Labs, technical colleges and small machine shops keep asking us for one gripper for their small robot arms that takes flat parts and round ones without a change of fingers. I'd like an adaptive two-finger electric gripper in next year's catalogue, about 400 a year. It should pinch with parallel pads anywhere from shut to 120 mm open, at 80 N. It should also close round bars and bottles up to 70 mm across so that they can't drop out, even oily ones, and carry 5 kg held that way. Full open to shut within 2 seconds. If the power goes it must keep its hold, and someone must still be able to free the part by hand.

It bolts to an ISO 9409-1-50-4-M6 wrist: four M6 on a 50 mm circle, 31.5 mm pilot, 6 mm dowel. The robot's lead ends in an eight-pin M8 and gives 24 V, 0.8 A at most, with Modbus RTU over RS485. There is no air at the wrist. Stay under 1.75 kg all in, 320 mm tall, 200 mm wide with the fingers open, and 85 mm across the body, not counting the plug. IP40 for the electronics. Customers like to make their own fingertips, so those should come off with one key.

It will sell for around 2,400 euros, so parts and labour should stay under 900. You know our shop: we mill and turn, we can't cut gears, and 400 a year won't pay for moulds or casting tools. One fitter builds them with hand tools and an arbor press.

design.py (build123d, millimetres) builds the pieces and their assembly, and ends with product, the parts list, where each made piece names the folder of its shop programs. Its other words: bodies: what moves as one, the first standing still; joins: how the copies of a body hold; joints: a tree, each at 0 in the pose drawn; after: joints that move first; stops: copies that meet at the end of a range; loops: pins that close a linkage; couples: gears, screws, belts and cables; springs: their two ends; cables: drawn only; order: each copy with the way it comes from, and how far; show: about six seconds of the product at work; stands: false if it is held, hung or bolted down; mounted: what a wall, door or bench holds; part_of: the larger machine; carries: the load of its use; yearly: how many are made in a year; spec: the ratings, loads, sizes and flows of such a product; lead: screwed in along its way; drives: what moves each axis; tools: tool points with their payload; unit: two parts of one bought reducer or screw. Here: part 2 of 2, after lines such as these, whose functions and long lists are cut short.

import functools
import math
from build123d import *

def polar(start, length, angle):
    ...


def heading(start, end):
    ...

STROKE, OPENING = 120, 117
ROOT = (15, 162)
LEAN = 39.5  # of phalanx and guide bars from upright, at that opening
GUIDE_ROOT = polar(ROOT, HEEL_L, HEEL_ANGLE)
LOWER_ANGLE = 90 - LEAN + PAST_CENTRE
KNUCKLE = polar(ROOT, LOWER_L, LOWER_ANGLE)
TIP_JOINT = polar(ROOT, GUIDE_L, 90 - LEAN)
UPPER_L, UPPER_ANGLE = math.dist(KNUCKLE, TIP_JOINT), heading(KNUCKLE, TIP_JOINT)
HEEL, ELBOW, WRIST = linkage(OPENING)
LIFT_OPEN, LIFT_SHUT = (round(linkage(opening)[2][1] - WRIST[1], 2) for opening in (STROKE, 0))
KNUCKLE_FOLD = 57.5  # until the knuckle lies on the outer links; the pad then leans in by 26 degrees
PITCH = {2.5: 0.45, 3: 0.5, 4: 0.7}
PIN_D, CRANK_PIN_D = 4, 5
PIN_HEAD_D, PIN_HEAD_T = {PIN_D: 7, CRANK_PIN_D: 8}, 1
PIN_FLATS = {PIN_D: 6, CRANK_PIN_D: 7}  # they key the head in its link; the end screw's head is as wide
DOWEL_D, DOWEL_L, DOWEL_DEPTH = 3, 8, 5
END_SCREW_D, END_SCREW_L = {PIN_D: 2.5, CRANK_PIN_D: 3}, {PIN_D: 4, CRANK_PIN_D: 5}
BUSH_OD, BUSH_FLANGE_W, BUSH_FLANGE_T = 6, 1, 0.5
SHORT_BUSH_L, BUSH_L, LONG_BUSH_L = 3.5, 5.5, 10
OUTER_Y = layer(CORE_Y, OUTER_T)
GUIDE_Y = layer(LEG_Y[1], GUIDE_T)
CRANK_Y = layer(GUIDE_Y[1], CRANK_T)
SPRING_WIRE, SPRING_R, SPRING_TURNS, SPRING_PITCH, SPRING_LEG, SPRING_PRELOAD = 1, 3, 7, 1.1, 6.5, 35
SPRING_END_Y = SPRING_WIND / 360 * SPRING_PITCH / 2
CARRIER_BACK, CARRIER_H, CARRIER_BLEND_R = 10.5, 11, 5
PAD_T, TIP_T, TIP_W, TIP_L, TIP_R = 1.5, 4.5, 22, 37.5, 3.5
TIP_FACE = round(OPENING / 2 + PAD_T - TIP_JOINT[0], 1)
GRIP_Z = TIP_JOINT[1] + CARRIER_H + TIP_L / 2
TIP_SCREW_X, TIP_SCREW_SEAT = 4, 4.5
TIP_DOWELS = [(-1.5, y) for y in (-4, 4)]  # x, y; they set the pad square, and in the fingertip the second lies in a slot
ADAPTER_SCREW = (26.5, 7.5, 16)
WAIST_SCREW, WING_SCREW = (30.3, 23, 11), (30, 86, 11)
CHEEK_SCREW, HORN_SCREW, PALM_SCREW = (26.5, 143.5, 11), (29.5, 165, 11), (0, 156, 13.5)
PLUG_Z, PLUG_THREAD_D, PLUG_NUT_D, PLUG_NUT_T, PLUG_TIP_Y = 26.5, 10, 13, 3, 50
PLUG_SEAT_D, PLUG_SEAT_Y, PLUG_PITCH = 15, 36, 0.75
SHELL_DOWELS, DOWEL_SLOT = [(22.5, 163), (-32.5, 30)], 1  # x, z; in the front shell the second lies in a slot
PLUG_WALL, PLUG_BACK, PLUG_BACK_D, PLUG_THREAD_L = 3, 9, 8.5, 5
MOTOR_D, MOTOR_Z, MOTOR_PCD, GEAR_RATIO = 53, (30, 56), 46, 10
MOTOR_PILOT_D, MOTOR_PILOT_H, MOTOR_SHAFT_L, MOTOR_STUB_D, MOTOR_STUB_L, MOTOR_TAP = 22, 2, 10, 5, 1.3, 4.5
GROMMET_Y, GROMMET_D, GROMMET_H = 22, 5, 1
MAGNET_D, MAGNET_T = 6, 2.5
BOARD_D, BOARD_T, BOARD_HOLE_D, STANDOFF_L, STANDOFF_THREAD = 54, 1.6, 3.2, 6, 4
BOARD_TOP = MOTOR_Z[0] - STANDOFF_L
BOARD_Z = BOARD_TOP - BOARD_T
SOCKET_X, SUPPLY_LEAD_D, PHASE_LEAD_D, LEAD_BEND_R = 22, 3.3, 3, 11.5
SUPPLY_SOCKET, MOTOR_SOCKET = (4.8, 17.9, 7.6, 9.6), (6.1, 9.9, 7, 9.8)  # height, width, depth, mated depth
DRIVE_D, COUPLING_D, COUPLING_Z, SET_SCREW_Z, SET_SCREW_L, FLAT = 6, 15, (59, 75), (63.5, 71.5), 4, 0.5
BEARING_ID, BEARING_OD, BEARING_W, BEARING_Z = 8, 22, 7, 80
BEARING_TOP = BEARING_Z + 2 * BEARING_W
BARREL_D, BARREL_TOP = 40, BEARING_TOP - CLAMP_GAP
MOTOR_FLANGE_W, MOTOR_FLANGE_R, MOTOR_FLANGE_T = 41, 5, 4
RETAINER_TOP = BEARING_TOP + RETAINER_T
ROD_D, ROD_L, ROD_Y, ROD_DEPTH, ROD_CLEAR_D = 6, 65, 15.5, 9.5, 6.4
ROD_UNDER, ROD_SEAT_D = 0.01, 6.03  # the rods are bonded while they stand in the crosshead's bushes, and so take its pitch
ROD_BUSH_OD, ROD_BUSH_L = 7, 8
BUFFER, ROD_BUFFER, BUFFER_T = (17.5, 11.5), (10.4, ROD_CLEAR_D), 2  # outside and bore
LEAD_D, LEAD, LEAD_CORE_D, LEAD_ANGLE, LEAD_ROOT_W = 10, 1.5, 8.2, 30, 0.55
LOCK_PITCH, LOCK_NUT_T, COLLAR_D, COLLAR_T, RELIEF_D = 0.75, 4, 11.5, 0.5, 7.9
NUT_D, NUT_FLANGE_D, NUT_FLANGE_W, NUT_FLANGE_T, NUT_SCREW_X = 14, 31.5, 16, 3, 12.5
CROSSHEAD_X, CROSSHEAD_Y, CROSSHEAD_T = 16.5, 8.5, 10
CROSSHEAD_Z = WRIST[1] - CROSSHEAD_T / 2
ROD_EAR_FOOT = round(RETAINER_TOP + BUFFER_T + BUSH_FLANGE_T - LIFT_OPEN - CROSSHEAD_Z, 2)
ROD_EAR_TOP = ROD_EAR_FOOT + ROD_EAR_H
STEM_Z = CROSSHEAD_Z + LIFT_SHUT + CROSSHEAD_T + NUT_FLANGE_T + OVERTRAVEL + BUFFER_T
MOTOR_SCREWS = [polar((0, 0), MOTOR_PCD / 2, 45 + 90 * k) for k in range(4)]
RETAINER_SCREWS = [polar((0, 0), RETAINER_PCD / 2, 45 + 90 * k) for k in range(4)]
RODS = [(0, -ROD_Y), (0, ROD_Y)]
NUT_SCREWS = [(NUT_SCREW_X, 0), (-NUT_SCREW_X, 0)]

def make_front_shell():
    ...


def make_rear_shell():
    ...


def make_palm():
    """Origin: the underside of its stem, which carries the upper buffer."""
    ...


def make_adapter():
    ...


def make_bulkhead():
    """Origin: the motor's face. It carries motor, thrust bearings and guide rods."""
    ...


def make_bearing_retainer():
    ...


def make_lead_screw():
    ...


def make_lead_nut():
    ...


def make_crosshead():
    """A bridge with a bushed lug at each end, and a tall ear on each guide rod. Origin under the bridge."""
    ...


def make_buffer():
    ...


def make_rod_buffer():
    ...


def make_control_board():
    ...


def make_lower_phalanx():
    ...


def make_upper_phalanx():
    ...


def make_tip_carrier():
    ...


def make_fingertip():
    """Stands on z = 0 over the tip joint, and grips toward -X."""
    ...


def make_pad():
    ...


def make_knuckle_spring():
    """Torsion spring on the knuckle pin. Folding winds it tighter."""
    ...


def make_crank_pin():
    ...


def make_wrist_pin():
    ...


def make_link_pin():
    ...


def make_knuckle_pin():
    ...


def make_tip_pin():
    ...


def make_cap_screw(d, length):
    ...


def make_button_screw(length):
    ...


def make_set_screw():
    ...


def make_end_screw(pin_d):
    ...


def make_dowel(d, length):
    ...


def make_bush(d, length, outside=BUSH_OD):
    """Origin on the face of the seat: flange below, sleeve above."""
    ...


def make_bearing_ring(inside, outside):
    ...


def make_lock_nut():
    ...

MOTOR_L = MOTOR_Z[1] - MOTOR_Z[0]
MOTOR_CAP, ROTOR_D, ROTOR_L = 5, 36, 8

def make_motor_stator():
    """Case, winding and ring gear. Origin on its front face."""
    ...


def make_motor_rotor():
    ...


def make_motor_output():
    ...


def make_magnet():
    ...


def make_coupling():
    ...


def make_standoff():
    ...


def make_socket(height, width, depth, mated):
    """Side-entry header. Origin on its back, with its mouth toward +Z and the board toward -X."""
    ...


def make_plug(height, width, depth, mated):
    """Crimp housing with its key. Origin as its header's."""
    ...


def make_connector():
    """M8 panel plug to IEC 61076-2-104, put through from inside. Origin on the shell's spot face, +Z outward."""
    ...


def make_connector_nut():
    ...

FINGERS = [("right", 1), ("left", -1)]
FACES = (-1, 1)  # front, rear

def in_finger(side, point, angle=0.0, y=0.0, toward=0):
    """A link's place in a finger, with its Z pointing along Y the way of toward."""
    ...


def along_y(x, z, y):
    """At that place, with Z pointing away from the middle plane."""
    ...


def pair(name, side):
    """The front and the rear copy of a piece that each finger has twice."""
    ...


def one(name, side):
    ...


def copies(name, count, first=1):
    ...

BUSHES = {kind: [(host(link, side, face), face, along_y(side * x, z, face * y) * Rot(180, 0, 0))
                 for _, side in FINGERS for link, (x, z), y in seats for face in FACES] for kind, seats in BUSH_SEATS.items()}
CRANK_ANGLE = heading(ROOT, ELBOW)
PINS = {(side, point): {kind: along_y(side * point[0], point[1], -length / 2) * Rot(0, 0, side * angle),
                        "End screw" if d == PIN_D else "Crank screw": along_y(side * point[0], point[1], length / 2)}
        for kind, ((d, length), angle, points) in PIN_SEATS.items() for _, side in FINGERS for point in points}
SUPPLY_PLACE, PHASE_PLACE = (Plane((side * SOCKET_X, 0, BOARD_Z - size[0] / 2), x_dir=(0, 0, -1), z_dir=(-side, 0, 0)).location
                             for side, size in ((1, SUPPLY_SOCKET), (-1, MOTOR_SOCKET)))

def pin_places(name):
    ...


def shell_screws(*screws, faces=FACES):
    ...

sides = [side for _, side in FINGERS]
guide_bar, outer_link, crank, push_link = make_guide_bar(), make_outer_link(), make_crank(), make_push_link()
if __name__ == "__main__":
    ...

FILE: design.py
    lower, upper, carrier, fingertip, pad = make_lower_phalanx(), make_upper_phalanx(), make_tip_carrier(), make_fingertip(), make_pad()
    crank_pin, wrist_pin, link_pin, knuckle_pin, tip_pin = make_crank_pin(), make_wrist_pin(), make_link_pin(), make_knuckle_pin(), make_tip_pin()
    end_screw, crank_screw, spring = make_end_screw(PIN_D), make_end_screw(CRANK_PIN_D), make_knuckle_spring()
    root_bush, crank_bush, elbow_bush = (make_bush(CRANK_PIN_D, length) for length in (SHORT_BUSH_L, BUSH_L, LONG_BUSH_L))
    pivot_bush, rod_bush = make_bush(PIN_D, BUSH_L), make_bush(ROD_D, ROD_BUSH_L, ROD_BUSH_OD)
    m3x8, m3x10, m3x16, m4x10 = make_cap_screw(3, 8), make_cap_screw(3, 10), make_cap_screw(3, 16), make_cap_screw(4, 10)
    button_5, button_8, set_screw, standoff = make_button_screw(5), make_button_screw(8), make_set_screw(), make_standoff()
    inner_ring, outer_ring = make_bearing_ring(BEARING_ID, 12.5), make_bearing_ring(12.6, BEARING_OD)
    rod, rod_buffer, dowel = make_dowel(ROD_D - ROD_UNDER, ROD_L), make_rod_buffer(), make_dowel(DOWEL_D, DOWEL_L)
    tips = [Rot(0, 0, 90 - 90 * side) * Pos(TIP_JOINT[0], 0, TIP_JOINT[1] + CARRIER_H) for side in sides]
    bearings = [Pos(0, 0, BEARING_Z + k * BEARING_W) for k in range(2)]
    assembly = Compound(children=[
        Location() * make_front_shell(),  # Front shell-1
        Rot(0, 0, 180) * make_rear_shell(),  # Rear shell-1
        *[Pos(x, DOWEL_L / 2, z) * Rot(90, 0, 0) * dowel for x, z in SHELL_DOWELS],  # Shell dowel
        Location() * make_adapter(),  # Adapter-1
        Pos(0, 0, STEM_Z) * make_palm(),  # Palm-1
        Pos(0, 0, STEM_Z - BUFFER_T) * make_buffer(),  # Buffer-1
        *[place * m4x10 for place in shell_screws(ADAPTER_SCREW)],  # Adapter screw
        *[place * m4x10 for place in shell_screws(PALM_SCREW)],  # Palm screw
        *[place * m3x10 for place in shell_screws(WING_SCREW)],  # Bulkhead screw
        *[place * m3x16 for place in shell_screws(WAIST_SCREW, CHEEK_SCREW, HORN_SCREW, faces=[-1])],  # Shell screw
        Pos(0, 0, MOTOR_Z[1]) * make_bulkhead(),  # Bulkhead-1
        *[place * outer_ring for place in bearings],  # Bearing outer ring
        *[place * inner_ring for place in bearings],  # Bearing inner ring
        Pos(0, 0, BEARING_TOP) * make_bearing_retainer(),  # Bearing retainer-1
        *[Pos(*p, RETAINER_TOP) * button_8 for p in RETAINER_SCREWS],  # Retainer screw
        Pos(0, 0, BEARING_TOP) * make_lead_screw(),  # Lead screw-1
        Pos(0, 0, BEARING_Z - LOCK_NUT_T) * make_lock_nut(),  # Lock nut-1
        *[Pos(*p, RETAINER_TOP) * rod_buffer for p in RODS],  # Rod buffer
        *[Pos(*p, BARREL_TOP - ROD_DEPTH) * rod for p in RODS],  # Guide rod
        Pos(0, 0, CROSSHEAD_Z) * make_crosshead(),  # Crosshead-1
        Pos(0, 0, CROSSHEAD_Z) * make_lead_nut(),  # Lead nut-1
        *[Pos(*p, CROSSHEAD_Z + CROSSHEAD_T + NUT_FLANGE_T) * m3x10 for p in NUT_SCREWS],  # Crosshead screw
        *[Pos(*p, CROSSHEAD_Z + z) * Rot(turn, 0, 0) * rod_bush for z, turn in ((ROD_EAR_TOP, 180), (ROD_EAR_FOOT, 0)) for p in RODS],  # Rod bush
        Pos(0, 0, COUPLING_Z[0]) * make_coupling(),  # Coupling-1
        *[along_y(0, z, FLAT - DRIVE_D / 2 - SET_SCREW_L) * set_screw for z in SET_SCREW_Z],  # Set screw
        Pos(0, 0, MOTOR_Z[1]) * make_motor_stator(),  # Motor stator-1
        Pos(0, 0, MOTOR_Z[1]) * make_motor_rotor(),  # Motor rotor-1
        Pos(0, 0, MOTOR_Z[1]) * make_motor_output(),  # Motor output-1
        *[Pos(*p, MOTOR_Z[1] + MOTOR_FLANGE_T) * m3x8 for p in MOTOR_SCREWS],  # Motor screw
        Pos(0, 0, MOTOR_Z[0] - MOTOR_STUB_L - MAGNET_T) * make_magnet(),  # Encoder magnet-1
        *[Pos(*p, BOARD_TOP) * standoff for p in MOTOR_SCREWS],  # Standoff
        Pos(0, 0, BOARD_Z) * make_control_board(),  # Control board-1
        *[Pos(*p, BOARD_Z) * Rot(180, 0, 0) * button_5 for p in MOTOR_SCREWS],  # Board screw
        SUPPLY_PLACE * make_socket(*SUPPLY_SOCKET),  # Supply socket-1
        SUPPLY_PLACE * make_plug(*SUPPLY_SOCKET),  # Supply plug-1
        PHASE_PLACE * make_socket(*MOTOR_SOCKET),  # Phase socket-1
        PHASE_PLACE * make_plug(*MOTOR_SOCKET),  # Phase plug-1
        along_y(0, PLUG_Z, -PLUG_SEAT_Y) * make_connector(),  # Connector-1
        along_y(0, PLUG_Z, -PLUG_SEAT_Y) * make_connector_nut(),  # Connector nut-1
        *[in_finger(side, WRIST) * push_link for side in sides],  # Push link
        *[in_finger(side, ROOT, CRANK_ANGLE, face * CRANK_Y[1], -face) * crank for side in sides for face in FACES],  # Crank
        *[in_finger(side, ELBOW, heading(ELBOW, HEEL), face * OUTER_Y[0], face) * outer_link for side in sides for face in FACES],  # Outer link
        *[in_finger(side, GUIDE_ROOT, 90 - LEAN, face * GUIDE_Y[1], -face) * guide_bar for side in sides for face in FACES],  # Guide bar
        *[in_finger(side, ROOT, LOWER_ANGLE) * lower for side in sides],  # Lower phalanx
        *[in_finger(side, KNUCKLE, UPPER_ANGLE) * upper for side in sides],  # Upper phalanx
        *[in_finger(side, KNUCKLE, LOWER_ANGLE) * spring for side in sides],  # Knuckle spring
        *[in_finger(side, TIP_JOINT) * carrier for side in sides],  # Tip carrier
        *[place * fingertip for place in tips],  # Fingertip
        *[place * Plane.YZ.offset(TIP_FACE - PAD_T).location * pad for place in tips],  # Pad
        *[place * Pos(TIP_SCREW_X, 0, TIP_SCREW_SEAT) * m3x10 for place in tips],  # Fingertip screw
        *[place * Pos(*p, -DOWEL_L / 2) * dowel for place in tips for p in TIP_DOWELS],  # Fingertip dowel
        *[place * pivot_bush for _, _, place in BUSHES["Pivot bush"]],  # Pivot bush
        *[place * root_bush for _, _, place in BUSHES["Root bush"]],  # Root bush
        *[place * crank_bush for _, _, place in BUSHES["Crank bush"]],  # Crank bush
        *[place * elbow_bush for _, _, place in BUSHES["Elbow bush"]],  # Elbow bush
        *[place * crank_pin for place in pin_places("Crank pin")],  # Crank pin
        *[place * wrist_pin for place in pin_places("Wrist pin")],  # Wrist pin
        *[place * link_pin for place in pin_places("Link pin")],  # Link pin
        *[place * knuckle_pin for place in pin_places("Knuckle pin")],  # Knuckle pin
        *[place * tip_pin for place in pin_places("Tip pin")],  # Tip pin
        *[place * end_screw for place in pin_places("End screw")],  # End screw
        *[place * crank_screw for place in pin_places("Crank screw")],  # Crank screw
    ])


# ---- How it holds, moves and goes together ----
Y_AXIS, ABOVE, BELOW, FRONT, REAR = [0, 1, 0], [0, 0, 1], [0, 0, -1], [0, -1, 0], [0, 1, 0]
SEATED = [(f"{kind}-{k}", link, face) for kind, seats in BUSHES.items() for k, (link, face, _) in enumerate(seats, 1)]


def bushed(*links):
    return [*links, *[bush for bush, link, _ in SEATED if link in links]]


def pin_at(side, point):
    """The pin at a pivot, and its end screw."""
    so_far = list(PINS.values())[:list(PINS).index((side, point)) + 1]
    return [f"{name}-{sum(name in places for places in so_far)}" for name in PINS[side, point]]


def spot(side, point):
    return [side * point[0], 0, point[1]]


def put(names, way, travel):
    return {"put": [names] if isinstance(names, str) else names, "from": way, "travel": travel}


def bushing(link, *more):
    """A link with its bushes, built aside. Each is pressed straight in from an outer face."""
    return {"group": link, "steps": [{"put": [link]}, *[put(bush, [0, face, 0], 15) for bush, seat, face in SEATED if seat == link], *more]}


def pinning(side, point):
    pin, screw = pin_at(side, point)
    return [put(pin, FRONT, 70), put(screw, REAR, 30)]


def finger_bodies(name, side):
    return {
        f"{name} push link": bushed(one("Push link", side)) + pin_at(side, WRIST),
        f"{name} cranks": pair("Crank", side) + pin_at(side, ROOT) + pin_at(side, ELBOW),
        f"{name} outer links": bushed(*pair("Outer link", side)),
        f"{name} guide bars": pair("Guide bar", side) + pin_at(side, GUIDE_ROOT) + pin_at(side, HEEL),
        f"{name} lower phalanx": bushed(one("Lower phalanx", side)) + pin_at(side, KNUCKLE) + [one("Knuckle spring", side)],
        f"{name} upper phalanx": bushed(one("Upper phalanx", side)) + pin_at(side, TIP_JOINT),
        f"{name} tip": bushed(one("Tip carrier", side)) + [one(piece, side) for piece in ("Fingertip", "Pad", "Fingertip screw")] + pair("Fingertip dowel", side),
    }


def finger_joints(name, side):
    def hinge(joint, on, moves, point, **more):
        return {"name": f"{name} {joint}", "type": "hinge", "on": on, "moves": f"{name} {moves}", "at": spot(side, point), "axis": [0, -side, 0], **more}

    return [hinge("wrist pin", "crosshead", "push link", WRIST),
            hinge("crank", "body", "cranks", ROOT),
            hinge("elbow", f"{name} cranks", "outer links", ELBOW),
            hinge("guide root", "body", "guide bars", GUIDE_ROOT),
            hinge("root", "body", "lower phalanx", ROOT),
            hinge("knuckle", f"{name} lower phalanx", "upper phalanx", KNUCKLE, range=[0, KNUCKLE_FOLD]),
            hinge("tip joint", f"{name} upper phalanx", "tip", TIP_JOINT)]


def finger_loops(name, side):
    return [{"between": [f"{name} {a}", f"{name} {b}"], "at": spot(side, point), "axis": Y_AXIS}
            for a, b, point in (("push link", "cranks", ELBOW), ("outer links", "guide bars", HEEL), ("guide bars", "tip", HEEL))]


def finger_spring(name, side):
    low, high = (list((in_finger(side, KNUCKLE, angle) * Pos(k * SPRING_LEG, -SPRING_R, k * SPRING_END_Y)).position)
                 for k, angle in ((-1, LOWER_ANGLE), (1, UPPER_ANGLE)))
    return {"copy": one("Knuckle spring", side), "from": [f"{name} lower phalanx", low], "to": [f"{name} upper phalanx", high]}


def finger_order(name, side):
    """One loose link at a time: each front link is pinned as it comes, and each rear link slides on to two standing pins."""
    outward, inward = (spot(side, polar((0, 0), 1, UPPER_ANGLE + turn)) for turn in (0, 90))
    lower, upper, carrier = (one(piece, side) for piece in ("Lower phalanx", "Upper phalanx", "Tip carrier"))
    guides, outers, cranks = (pair(piece, side) for piece in ("Guide bar", "Outer link", "Crank"))

    def with_pin(link, point):
        return [{"group": link, "steps": [{"put": [link]}, put(pin_at(side, point)[0], FRONT, 70)]}, put(f"@{link}", FRONT, 70)]

    def closed_by(link, *points):
        return [put(link, REAR, 40), put([pin_at(side, point)[1] for point in points], REAR, 30)]

    return [
        bushing(lower), bushing(upper), bushing(carrier, put(pair("Fingertip dowel", side), ABOVE, 15)), *map(bushing, outers),
        {"group": f"{name} finger", "steps": [
            {"put": [f"@{lower}"]}, put(f"@{upper}", outward, 30), put(one("Knuckle spring", side), inward, 25), *pinning(side, KNUCKLE),
            put(f"@{carrier}", outward, 30), *pinning(side, TIP_JOINT)]},
        *with_pin(guides[0], GUIDE_ROOT),
        put(f"@{name} finger", outward, 50), *with_pin(cranks[0], ROOT),
        put(f"@{outers[0]}", [side, 0, 0], 60), *[put(pin_at(side, point)[0], FRONT, 70) for point in (ELBOW, HEEL)],
        put(f"@{outers[1]}", REAR, 40), *closed_by(guides[1], GUIDE_ROOT, HEEL), *closed_by(cranks[1], ROOT, ELBOW),
        put(one("Fingertip", side), ABOVE, 20), put(one("Fingertip screw", side), ABOVE, 50), put(one("Pad", side), [-side, 0, 0], 20)]


def knuckles(fold):
    return {f"{name} knuckle": fold for name, _ in FINGERS}


def made(folder, material, finish="#2a2b2c anodised aluminium"):
    return {"folder": folder, "material": material, "finish": finish}


def thread(male, d, start, end, pitch=None):
    return {"male": male, "d": d, "pitch": pitch or PITCH[d], "from": list(start), "to": list(end)}


def dry_bush(d, length, outside=BUSH_OD):
    return {"bought": f"flanged polymer plain bearing {d} x {outside} x {length}", "finish": "black plastic", "material": "PA6", "grams": 0.1}


def wafer_screw(pin_d):
    d, length = END_SCREW_D[pin_d], END_SCREW_L[pin_d]
    return {"bought": f"wafer head socket screw M{d}x{length}, head {PIN_FLATS[pin_d]} x {PIN_HEAD_T}", "finish": "stainless steel",
            "material": "stainless steel 304", "grams": 0.45, "threads": [thread(True, d, (0, 0, 0), (0, 0, -length))]}


def harness(d, *points):
    return {"d": d, "finish": "black rubber", "through": [["body", list(at), list(way)] for at, way in points]}


def supply_harness():
    """Straight out of the connector's back, under the motor, down through the board's notch and round into its plug."""
    start, low = PLUG_BACK - PLUG_SEAT_Y, BOARD_Z - SUPPLY_SOCKET[0] / 2
    dip = polar((0, 0), 1, 2 * heading((start, PLUG_Z), (-LEAD_BEND_R, low)))
    return harness(SUPPLY_LEAD_D, ((0, start, PLUG_Z), REAR), ((0, (start - LEAD_BEND_R) / 2, (PLUG_Z + low) / 2), (0, *dip)),
                   ((0, -LEAD_BEND_R, low), REAR), ((SOCKET_X - SUPPLY_SOCKET[3], 0, low), (1, 0, 0)))


def phase_harness():
    """Straight down from the motor's grommet, through the board's other notch and round into its plug."""
    low = BOARD_Z - MOTOR_SOCKET[0] / 2
    return harness(PHASE_LEAD_D, ((0, GROMMET_Y, MOTOR_Z[0] - GROMMET_H), BELOW), ((0, LEAD_BEND_R, low), FRONT),
                   ((MOTOR_SOCKET[3] - SOCKET_X, 0, low), (-1, 0, 0)))


AL_6061, AL_7075 = "aluminium 6061-T6", "aluminium 7075-T6"
MOTOR = "flat brushless motor 53 x 26 with planetary gearbox 10:1, rear shaft, 24 V, 0.8 N m at 2.6 A, 640 rpm free"
BEARING = "angular contact ball bearing 708 8x22x7"  # a matched pair, back to back
CONNECTOR = "M8 8-pin panel connector 30 V 1.5 A, rear mounting M10x0.75, potted, with leads"

product = {
    "name": "Adaptive two-finger gripper, 120 mm",
    "yearly": 400,
    "part_of": "robot arm",
    "stands": False,
    "mounted": ["Adapter-1"],  # its four M6 screws and its dowel are the robot's; the wrist flange shuts its bore
    "pieces": {
        "Front shell": made("front_shell", AL_6061),
        "Rear shell": made("rear_shell", AL_6061),
        "Adapter": made("adapter", AL_6061),
        "Palm": made("palm", AL_6061),
        "Bulkhead": made("bulkhead", AL_6061, "aluminium"),
        "Bearing retainer": made("bearing_retainer", "alloy steel 42CrMo4", "blackened steel"),
        "Lead screw": made("lead_screw", "stainless steel 303", "stainless steel"),
        "Lead nut": made("lead_nut", "phosphor bronze", "bronze"),
        "Crosshead": made("crosshead", AL_7075, "aluminium"),
        "Buffer": made("buffer", "rubber NBR", "black rubber"),
        "Rod buffer": made("rod_buffer", "rubber NBR", "black rubber"),
        "Control board": made("control_board", "FR4", "green plastic"),
        "Push link": made("push_link", AL_7075),
        "Crank": made("crank", AL_7075),
        "Outer link": made("outer_link", AL_7075),
        "Guide bar": made("guide_bar", AL_7075),
        "Lower phalanx": made("lower_phalanx", AL_7075),
        "Upper phalanx": made("upper_phalanx", AL_7075),
        "Tip carrier": made("tip_carrier", AL_7075),
        "Fingertip": made("fingertip", AL_6061),
        "Pad": made("pad", "rubber NBR", "black rubber"),
        "Knuckle spring": made("knuckle_spring", "spring steel", "steel"),
        "Crank pin": made("crank_pin", "stainless steel 420", "stainless steel"),
        "Wrist pin": made("wrist_pin", "stainless steel 420", "stainless steel"),
        "Link pin": made("link_pin", "stainless steel 420", "stainless steel"),
        "Knuckle pin": made("knuckle_pin", "stainless steel 420", "stainless steel"),
        "Tip pin": made("tip_pin", "stainless steel 420", "stainless steel"),
        "Motor stator": {"bought": MOTOR, "finish": "blackened steel", "material": "steel", "grams": 95, "threads": [
            thread(False, 3, (*p, z), (*p, z + way * MOTOR_TAP)) for p in MOTOR_SCREWS for z, way in ((0, -1), (-MOTOR_L, 1))]},
        "Motor rotor": {"bought": MOTOR, "finish": "steel", "material": "steel", "grams": 30},
        "Motor output": {"bought": MOTOR, "finish": "steel", "material": "steel", "grams": 30},
        "Coupling": {"bought": "Oldham coupling 15 x 16, bores 6 and 6, 1.6 N m", "finish": "aluminium", "material": "aluminium", "grams": 6, "threads": [
            thread(False, 3, (0, -COUPLING_D / 2, z - COUPLING_Z[0]), (0, -DRIVE_D / 2, z - COUPLING_Z[0])) for z in SET_SCREW_Z]},
        "Bearing outer ring": {"bought": BEARING, "finish": "steel", "material": "bearing steel 100Cr6", "grams": 8},
        "Bearing inner ring": {"bought": BEARING, "finish": "steel", "material": "bearing steel 100Cr6", "grams": 4},
        "Lock nut": {"bought": "ISO4035 M8x0.75"},  # a fine-thread thin nut with that standard's hexagon
        "Guide rod": {"bought": "hardened linear shaft 6 g6 x 65", "finish": "steel", "material": "bearing steel 100Cr6", "grams": 14.3},
        "Shell dowel": {"bought": "ISO2338 3x8"},
        "Fingertip dowel": {"bought": "ISO2338 3x8"},
        "Pivot bush": dry_bush(PIN_D, BUSH_L),
        "Root bush": dry_bush(CRANK_PIN_D, SHORT_BUSH_L),
        "Crank bush": dry_bush(CRANK_PIN_D, BUSH_L),
        "Elbow bush": dry_bush(CRANK_PIN_D, LONG_BUSH_L),
        "Rod bush": dry_bush(ROD_D, ROD_BUSH_L, ROD_BUSH_OD),
        "Encoder magnet": {"bought": "MAGNET 6x2.5"},  # magnetised across its diameter
        "Standoff": {"bought": "hexagon spacer M3 x 6, male-female", "finish": "brass", "material": "brass", "grams": 1, "threads": [
            thread(False, 3, (0, 0, 0), (0, 0, STANDOFF_THREAD)), thread(True, 3, (0, 0, STANDOFF_L), (0, 0, STANDOFF_L + STANDOFF_THREAD))]},
        "Supply socket": {"bought": "JST PH header S8B-PH-K, 8 pins, 2 A", "finish": "white plastic", "material": "PA6", "grams": 0.6},
        "Supply plug": {"bought": "JST PH plug PHR-8, 8 pins, 2 A", "finish": "white plastic", "material": "PA6", "grams": 0.4},
        "Phase socket": {"bought": "JST XH header S3B-XH-A-1, 3 pins, 3 A", "finish": "white plastic", "material": "PA6", "grams": 0.4},
        "Phase plug": {"bought": "JST XH plug XHP-3, 3 pins, 3 A", "finish": "white plastic", "material": "PA6", "grams": 0.3},
        "Connector": {"bought": CONNECTOR, "finish": "nickel", "material": "brass", "grams": 9,
                      "threads": [thread(True, PLUG_THREAD_D, (0, 0, PLUG_THREAD_L), (0, 0, -PLUG_WALL), PLUG_PITCH)]},
        "Connector nut": {"bought": "panel nut M10x0.75", "finish": "blackened steel", "material": "steel", "grams": 1.5,
                          "threads": [thread(False, PLUG_THREAD_D, (0, 0, 0), (0, 0, PLUG_NUT_T), PLUG_PITCH)]},
        "End screw": wafer_screw(PIN_D),
        "Crank screw": wafer_screw(CRANK_PIN_D),
        "Adapter screw": {"bought": "ISO4762 M4x10", "finish": "stainless steel"},
        "Palm screw": {"bought": "ISO4762 M4x10"},
        "Bulkhead screw": {"bought": "ISO4762 M3x10"},
        "Motor screw": {"bought": "ISO4762 M3x8"},
        "Crosshead screw": {"bought": "ISO4762 M3x10"},
        "Fingertip screw": {"bought": "ISO4762 M3x10"},
        "Shell screw": {"bought": "ISO4762 M3x16", "finish": "stainless steel"},
        "Retainer screw": {"bought": "ISO7380 M3x8"},
        "Board screw": {"bought": "ISO7380 M3x5"},
        "Set screw": {"bought": "ISO4026 M3x4"},
    },
    "bodies": {
        "body": ["Adapter-1", "Front shell-1", "Rear shell-1"],
        "rotor": ["Motor rotor-1", "Encoder magnet-1"],
        "spindle": ["Lead screw-1", "Lock nut-1", "Coupling-1", "Motor output-1", *copies("Set screw", 2), *copies("Bearing inner ring", 2)],
        "crosshead": [*bushed("Crosshead-1"), "Lead nut-1", *copies("Crosshead screw", 2), *copies("Rod bush", 4)],
        **{body: members for finger in FINGERS for body, members in finger_bodies(*finger).items()},
    },
    # Lock nut, connector nut, set screws, end screws and all other screws take medium threadlocker; only their threads are listed
    "joins": [
        *[[bush, link, "press"] for bush, link, _ in SEATED],
        *[[name, "Crosshead-1", "press"] for name in copies("Rod bush", 4)],
        *[[name, "Bulkhead-1", "glue"] for name in copies("Guide rod", 2)],  # retaining compound; the shells shut them in
        *[[name, one("Tip carrier", side), "press"] for _, side in FINGERS for name in pair("Fingertip dowel", side)],
        *[[one("Pad", side), one("Fingertip", side), "glue"] for _, side in FINGERS],
        *[[name, "Rear shell-1", "press"] for name in copies("Shell dowel", 2)],
        *[[name, "Bearing retainer-1", "glue"] for name in copies("Rod buffer", 2)],
        ["Buffer-1", "Palm-1", "glue"],
        ["Encoder magnet-1", "Motor rotor-1", "glue"],
        ["Supply socket-1", "Control board-1", "solder"],
        ["Phase socket-1", "Control board-1", "solder"],
        ["Supply plug-1", "Supply socket-1", "press"],  # held by its detent
        ["Phase plug-1", "Phase socket-1", "press"],  # held by its detent
    ],
    "joints": [
        {"name": "grip", "type": "slide", "on": "body", "moves": "crosshead", "at": [0, 0, CROSSHEAD_Z], "axis": ABOVE, "range": [LIFT_OPEN, LIFT_SHUT],
         "after": knuckles(0)},
        {"name": "screw", "type": "hinge", "on": "body", "moves": "spindle", "at": [0, 0, BEARING_Z + BEARING_W], "axis": BELOW},
        {"name": "rotor", "type": "hinge", "on": "body", "moves": "rotor", "at": [0, 0, MOTOR_Z[0] + MOTOR_CAP], "axis": BELOW},
        *[joint for finger in FINGERS for joint in finger_joints(*finger)],
    ],
    "loops": [loop for finger in FINGERS for loop in finger_loops(*finger)],
    # The motor turns the screw and the crosshead follows; the axis is listed at the crosshead
    "couples": [{"follows": "screw", "drive": "grip", "ratio": 360 / LEAD, "between": ["Lead screw-1", "Lead nut-1"]},
                {"follows": "rotor", "drive": "screw", "ratio": GEAR_RATIO, "between": ["Motor rotor-1", "Motor output-1"], "unit": True}],
    "stops": [
        {"joint": "grip", "at": LIFT_OPEN, "between": ["Rod bush-3", "Rod buffer-1"]},
        {"joint": "grip", "at": LIFT_SHUT, "between": ["Pad-1", "Pad-2"]},  # with the fingertips off, the nut meets the upper buffer
        *[{"joint": f"{name} knuckle", "at": 0, "between": [one("Upper phalanx", side), one("Lower phalanx", side)]} for name, side in FINGERS],
        # Below 45 mm of opening the pads' ends meet before the knuckles reach this stop
        *[{"joint": f"{name} knuckle", "at": KNUCKLE_FOLD, "between": [one("Upper phalanx", side), pair("Outer link", side)[0]]} for name, side in FINGERS],
    ],
    "springs": [finger_spring(*finger) for finger in FINGERS],
    # Force: 80 N on both pads asks 425 to 495 N of the nut, with the pivots' friction. With old grease (friction 0.15) Tr10x1.5 takes
    #   0.97 N mm a newton and its bearings 0.03 N m: 0.51 N m for that grip, 0.54 rated, 0.70 at the current limit; the gearmotor gives 0.8 for good.
    # Power: the speed is that of the free approach (10 W). The controller slows the motor as its current rises, to 3 mm/s in the squeeze:
    #   at the peak 9.8 W of work, 4.2 W in the winding and 1.5 W on the board, or 0.65 A from the rail.
    # Holding: the lead angle of 3 degrees locks from a friction of 0.05. Positions are approached from the open side.
    "drives": [{"joint": "grip", "by": ["Motor stator-1", "Motor rotor-1"], "rated": 530, "peak": 690, "speed": 14, "brake": False}],
    "tools": [{"on": "Palm-1", "at": [0, 0, GRIP_Z], "payload_kg": 5}],  # the fingers carry it, in a form-fitting grip
    # Rails: 24 V, 0.8 A from the robot, through connector, supply harness, time-lag fuse F1 and reverse diode D1;
    #   3.3 V, 0.15 A from converter U1 for controller U2, angle sensor U4, RS485 transceiver U5 and memory U10.
    # Motor: three phases, limited to 2.3 A, from driver U3 (8 A), through the phase harness (3 A). There is no brake and no fan.
    # Encoder: U4 lies on the board under the rotor's magnet and needs no cable. Its turn count is kept in the ferroelectric memory U10.
    # Bus pair (clamped by D4), two inputs and two outputs (optocouplers U6 to U9) share the supply harness.
    # The cell's stop circuit takes the 24 V away. U2 sees that at divider R13 and R14, shorts the phases, and stores count and angle
    #   on the charge of C1 and C18. The screw then holds both part and position, so a restart needs no homing.
    "cables": [supply_harness(), phase_harness()],
    "order": [
        {"put": ["Bulkhead-1"]},
        put(["Bearing outer ring-1", "Bearing inner ring-1"], ABOVE, 25),
        put(["Bearing outer ring-2", "Bearing inner ring-2"], ABOVE, 20),
        put("Lead screw-1", ABOVE, 40),
        put("Lock nut-1", BELOW, 35),
        put("Bearing retainer-1", ABOVE, 55),
        put(copies("Retainer screw", 4), ABOVE, 55),  # tightened crosswise to 0.6 N m
        put(copies("Rod buffer", 2), ABOVE, 50),
        bushing("Crosshead-1", put(copies("Rod bush", 2), ABOVE, 15), put(copies("Rod bush", 2, 3), BELOW, 15),
                put("Lead nut-1", ABOVE, 25), put(copies("Crosshead screw", 2), ABOVE, 20)),
        {**put("@Crosshead-1", ABOVE, 42), "lead": LEAD, "at": [0, 0, CROSSHEAD_Z]},
        put(copies("Guide rod", 2), ABOVE, 60),
        *[step for _, side in FINGERS for step in (
            bushing(one("Push link", side)), put("@" + one("Push link", side), [side, 0, 0], 30), *pinning(side, WRIST))],
        put("Coupling-1", BELOW, 30),
        put("Set screw-2", FRONT, 30),
        put(["Motor stator-1", "Motor rotor-1", "Motor output-1"], BELOW, 25),
        put(copies("Motor screw", 4), ABOVE, 90),
        put("Set screw-1", FRONT, 30),
        put("Encoder magnet-1", BELOW, 15),
        put(copies("Standoff", 4), BELOW, 15),
        {"group": "board", "steps": [{"put": ["Control board-1"]}, put(["Supply socket-1", "Phase socket-1"], BELOW, 15)]},
        put("@board", BELOW, 20),
        put(copies("Board screw", 4), BELOW, 30),
        {"put": ["Phase plug-1"], "path": [[8, 0, 0], [0, 0, -15]]},
        bushing("Rear shell-1", put(copies("Shell dowel", 2), FRONT, 15)),
        put("@Rear shell-1", REAR, 50),
        put(copies("Bulkhead screw", 2, 3), REAR, 40),
        bushing("Front shell-1", put("Connector-1", REAR, 55), put("Connector nut-1", FRONT, 25)),
        put("@Front shell-1", FRONT, 50),
        put(copies("Bulkhead screw", 2) + copies("Shell screw", 6), FRONT, 50),
        {"put": ["Supply plug-1"], "path": [[-8, 0, 0], [0, 0, -30]]},  # through the open base
        {"group": "palm", "steps": [{"put": ["Palm-1"]}, put("Buffer-1", BELOW, 15)]},
        put("@palm", ABOVE, 40),
        put("Palm screw-1", FRONT, 40),
        put("Palm screw-2", REAR, 40),
        *[step for finger in FINGERS for step in finger_order(*finger)],
        put("Adapter-1", BELOW, 25),  # on a robot it is bolted to the wrist first, and the gripper slides over it
        put(copies("Adapter screw", 2), FRONT, 40),
        put(copies("Adapter screw", 2, 3), REAR, 40),
    ],
    "show": [
        {"move": {"grip": LIFT_SHUT, **knuckles(0)}, "seconds": 1.6},
        {"move": {"grip": LIFT_OPEN, **knuckles(0)}, "seconds": 1.6},
        {"move": {"grip": 2, **knuckles(0)}, "seconds": 0.5},
        {"move": {"grip": 7, **knuckles(55)}, "seconds": 1.1},
        {"move": {"grip": 0, **knuckles(0)}, "seconds": 1.2},
    ],
    "carries": [{"on": ["Pad-1", "Pad-2"], "newtons": 50}],
    "spec": {
        # 1500 g of gripper and 70 g of adapter. IP40 is that of the room for motor and board, under the bulkhead; the link slots are open.
        "size": [176, 87, 272], "grams": 1570, "volts": 24, "watts": 19, "ip": 40,
        "mates": [["Adapter-1", "PCD 50"]],
        "loads": [{"on": one("Pad", side), "newtons": 80, "way": [side, 0, 0], "at": [side * OPENING / 2, 0, GRIP_Z]} for _, side in FINGERS]
        + [{"on": one("Fingertip", side), "newtons": 150, "way": ABOVE, "at": [side * (OPENING / 2 + PAD_T), 0, GRIP_Z]} for _, side in FINGERS],
    },
}
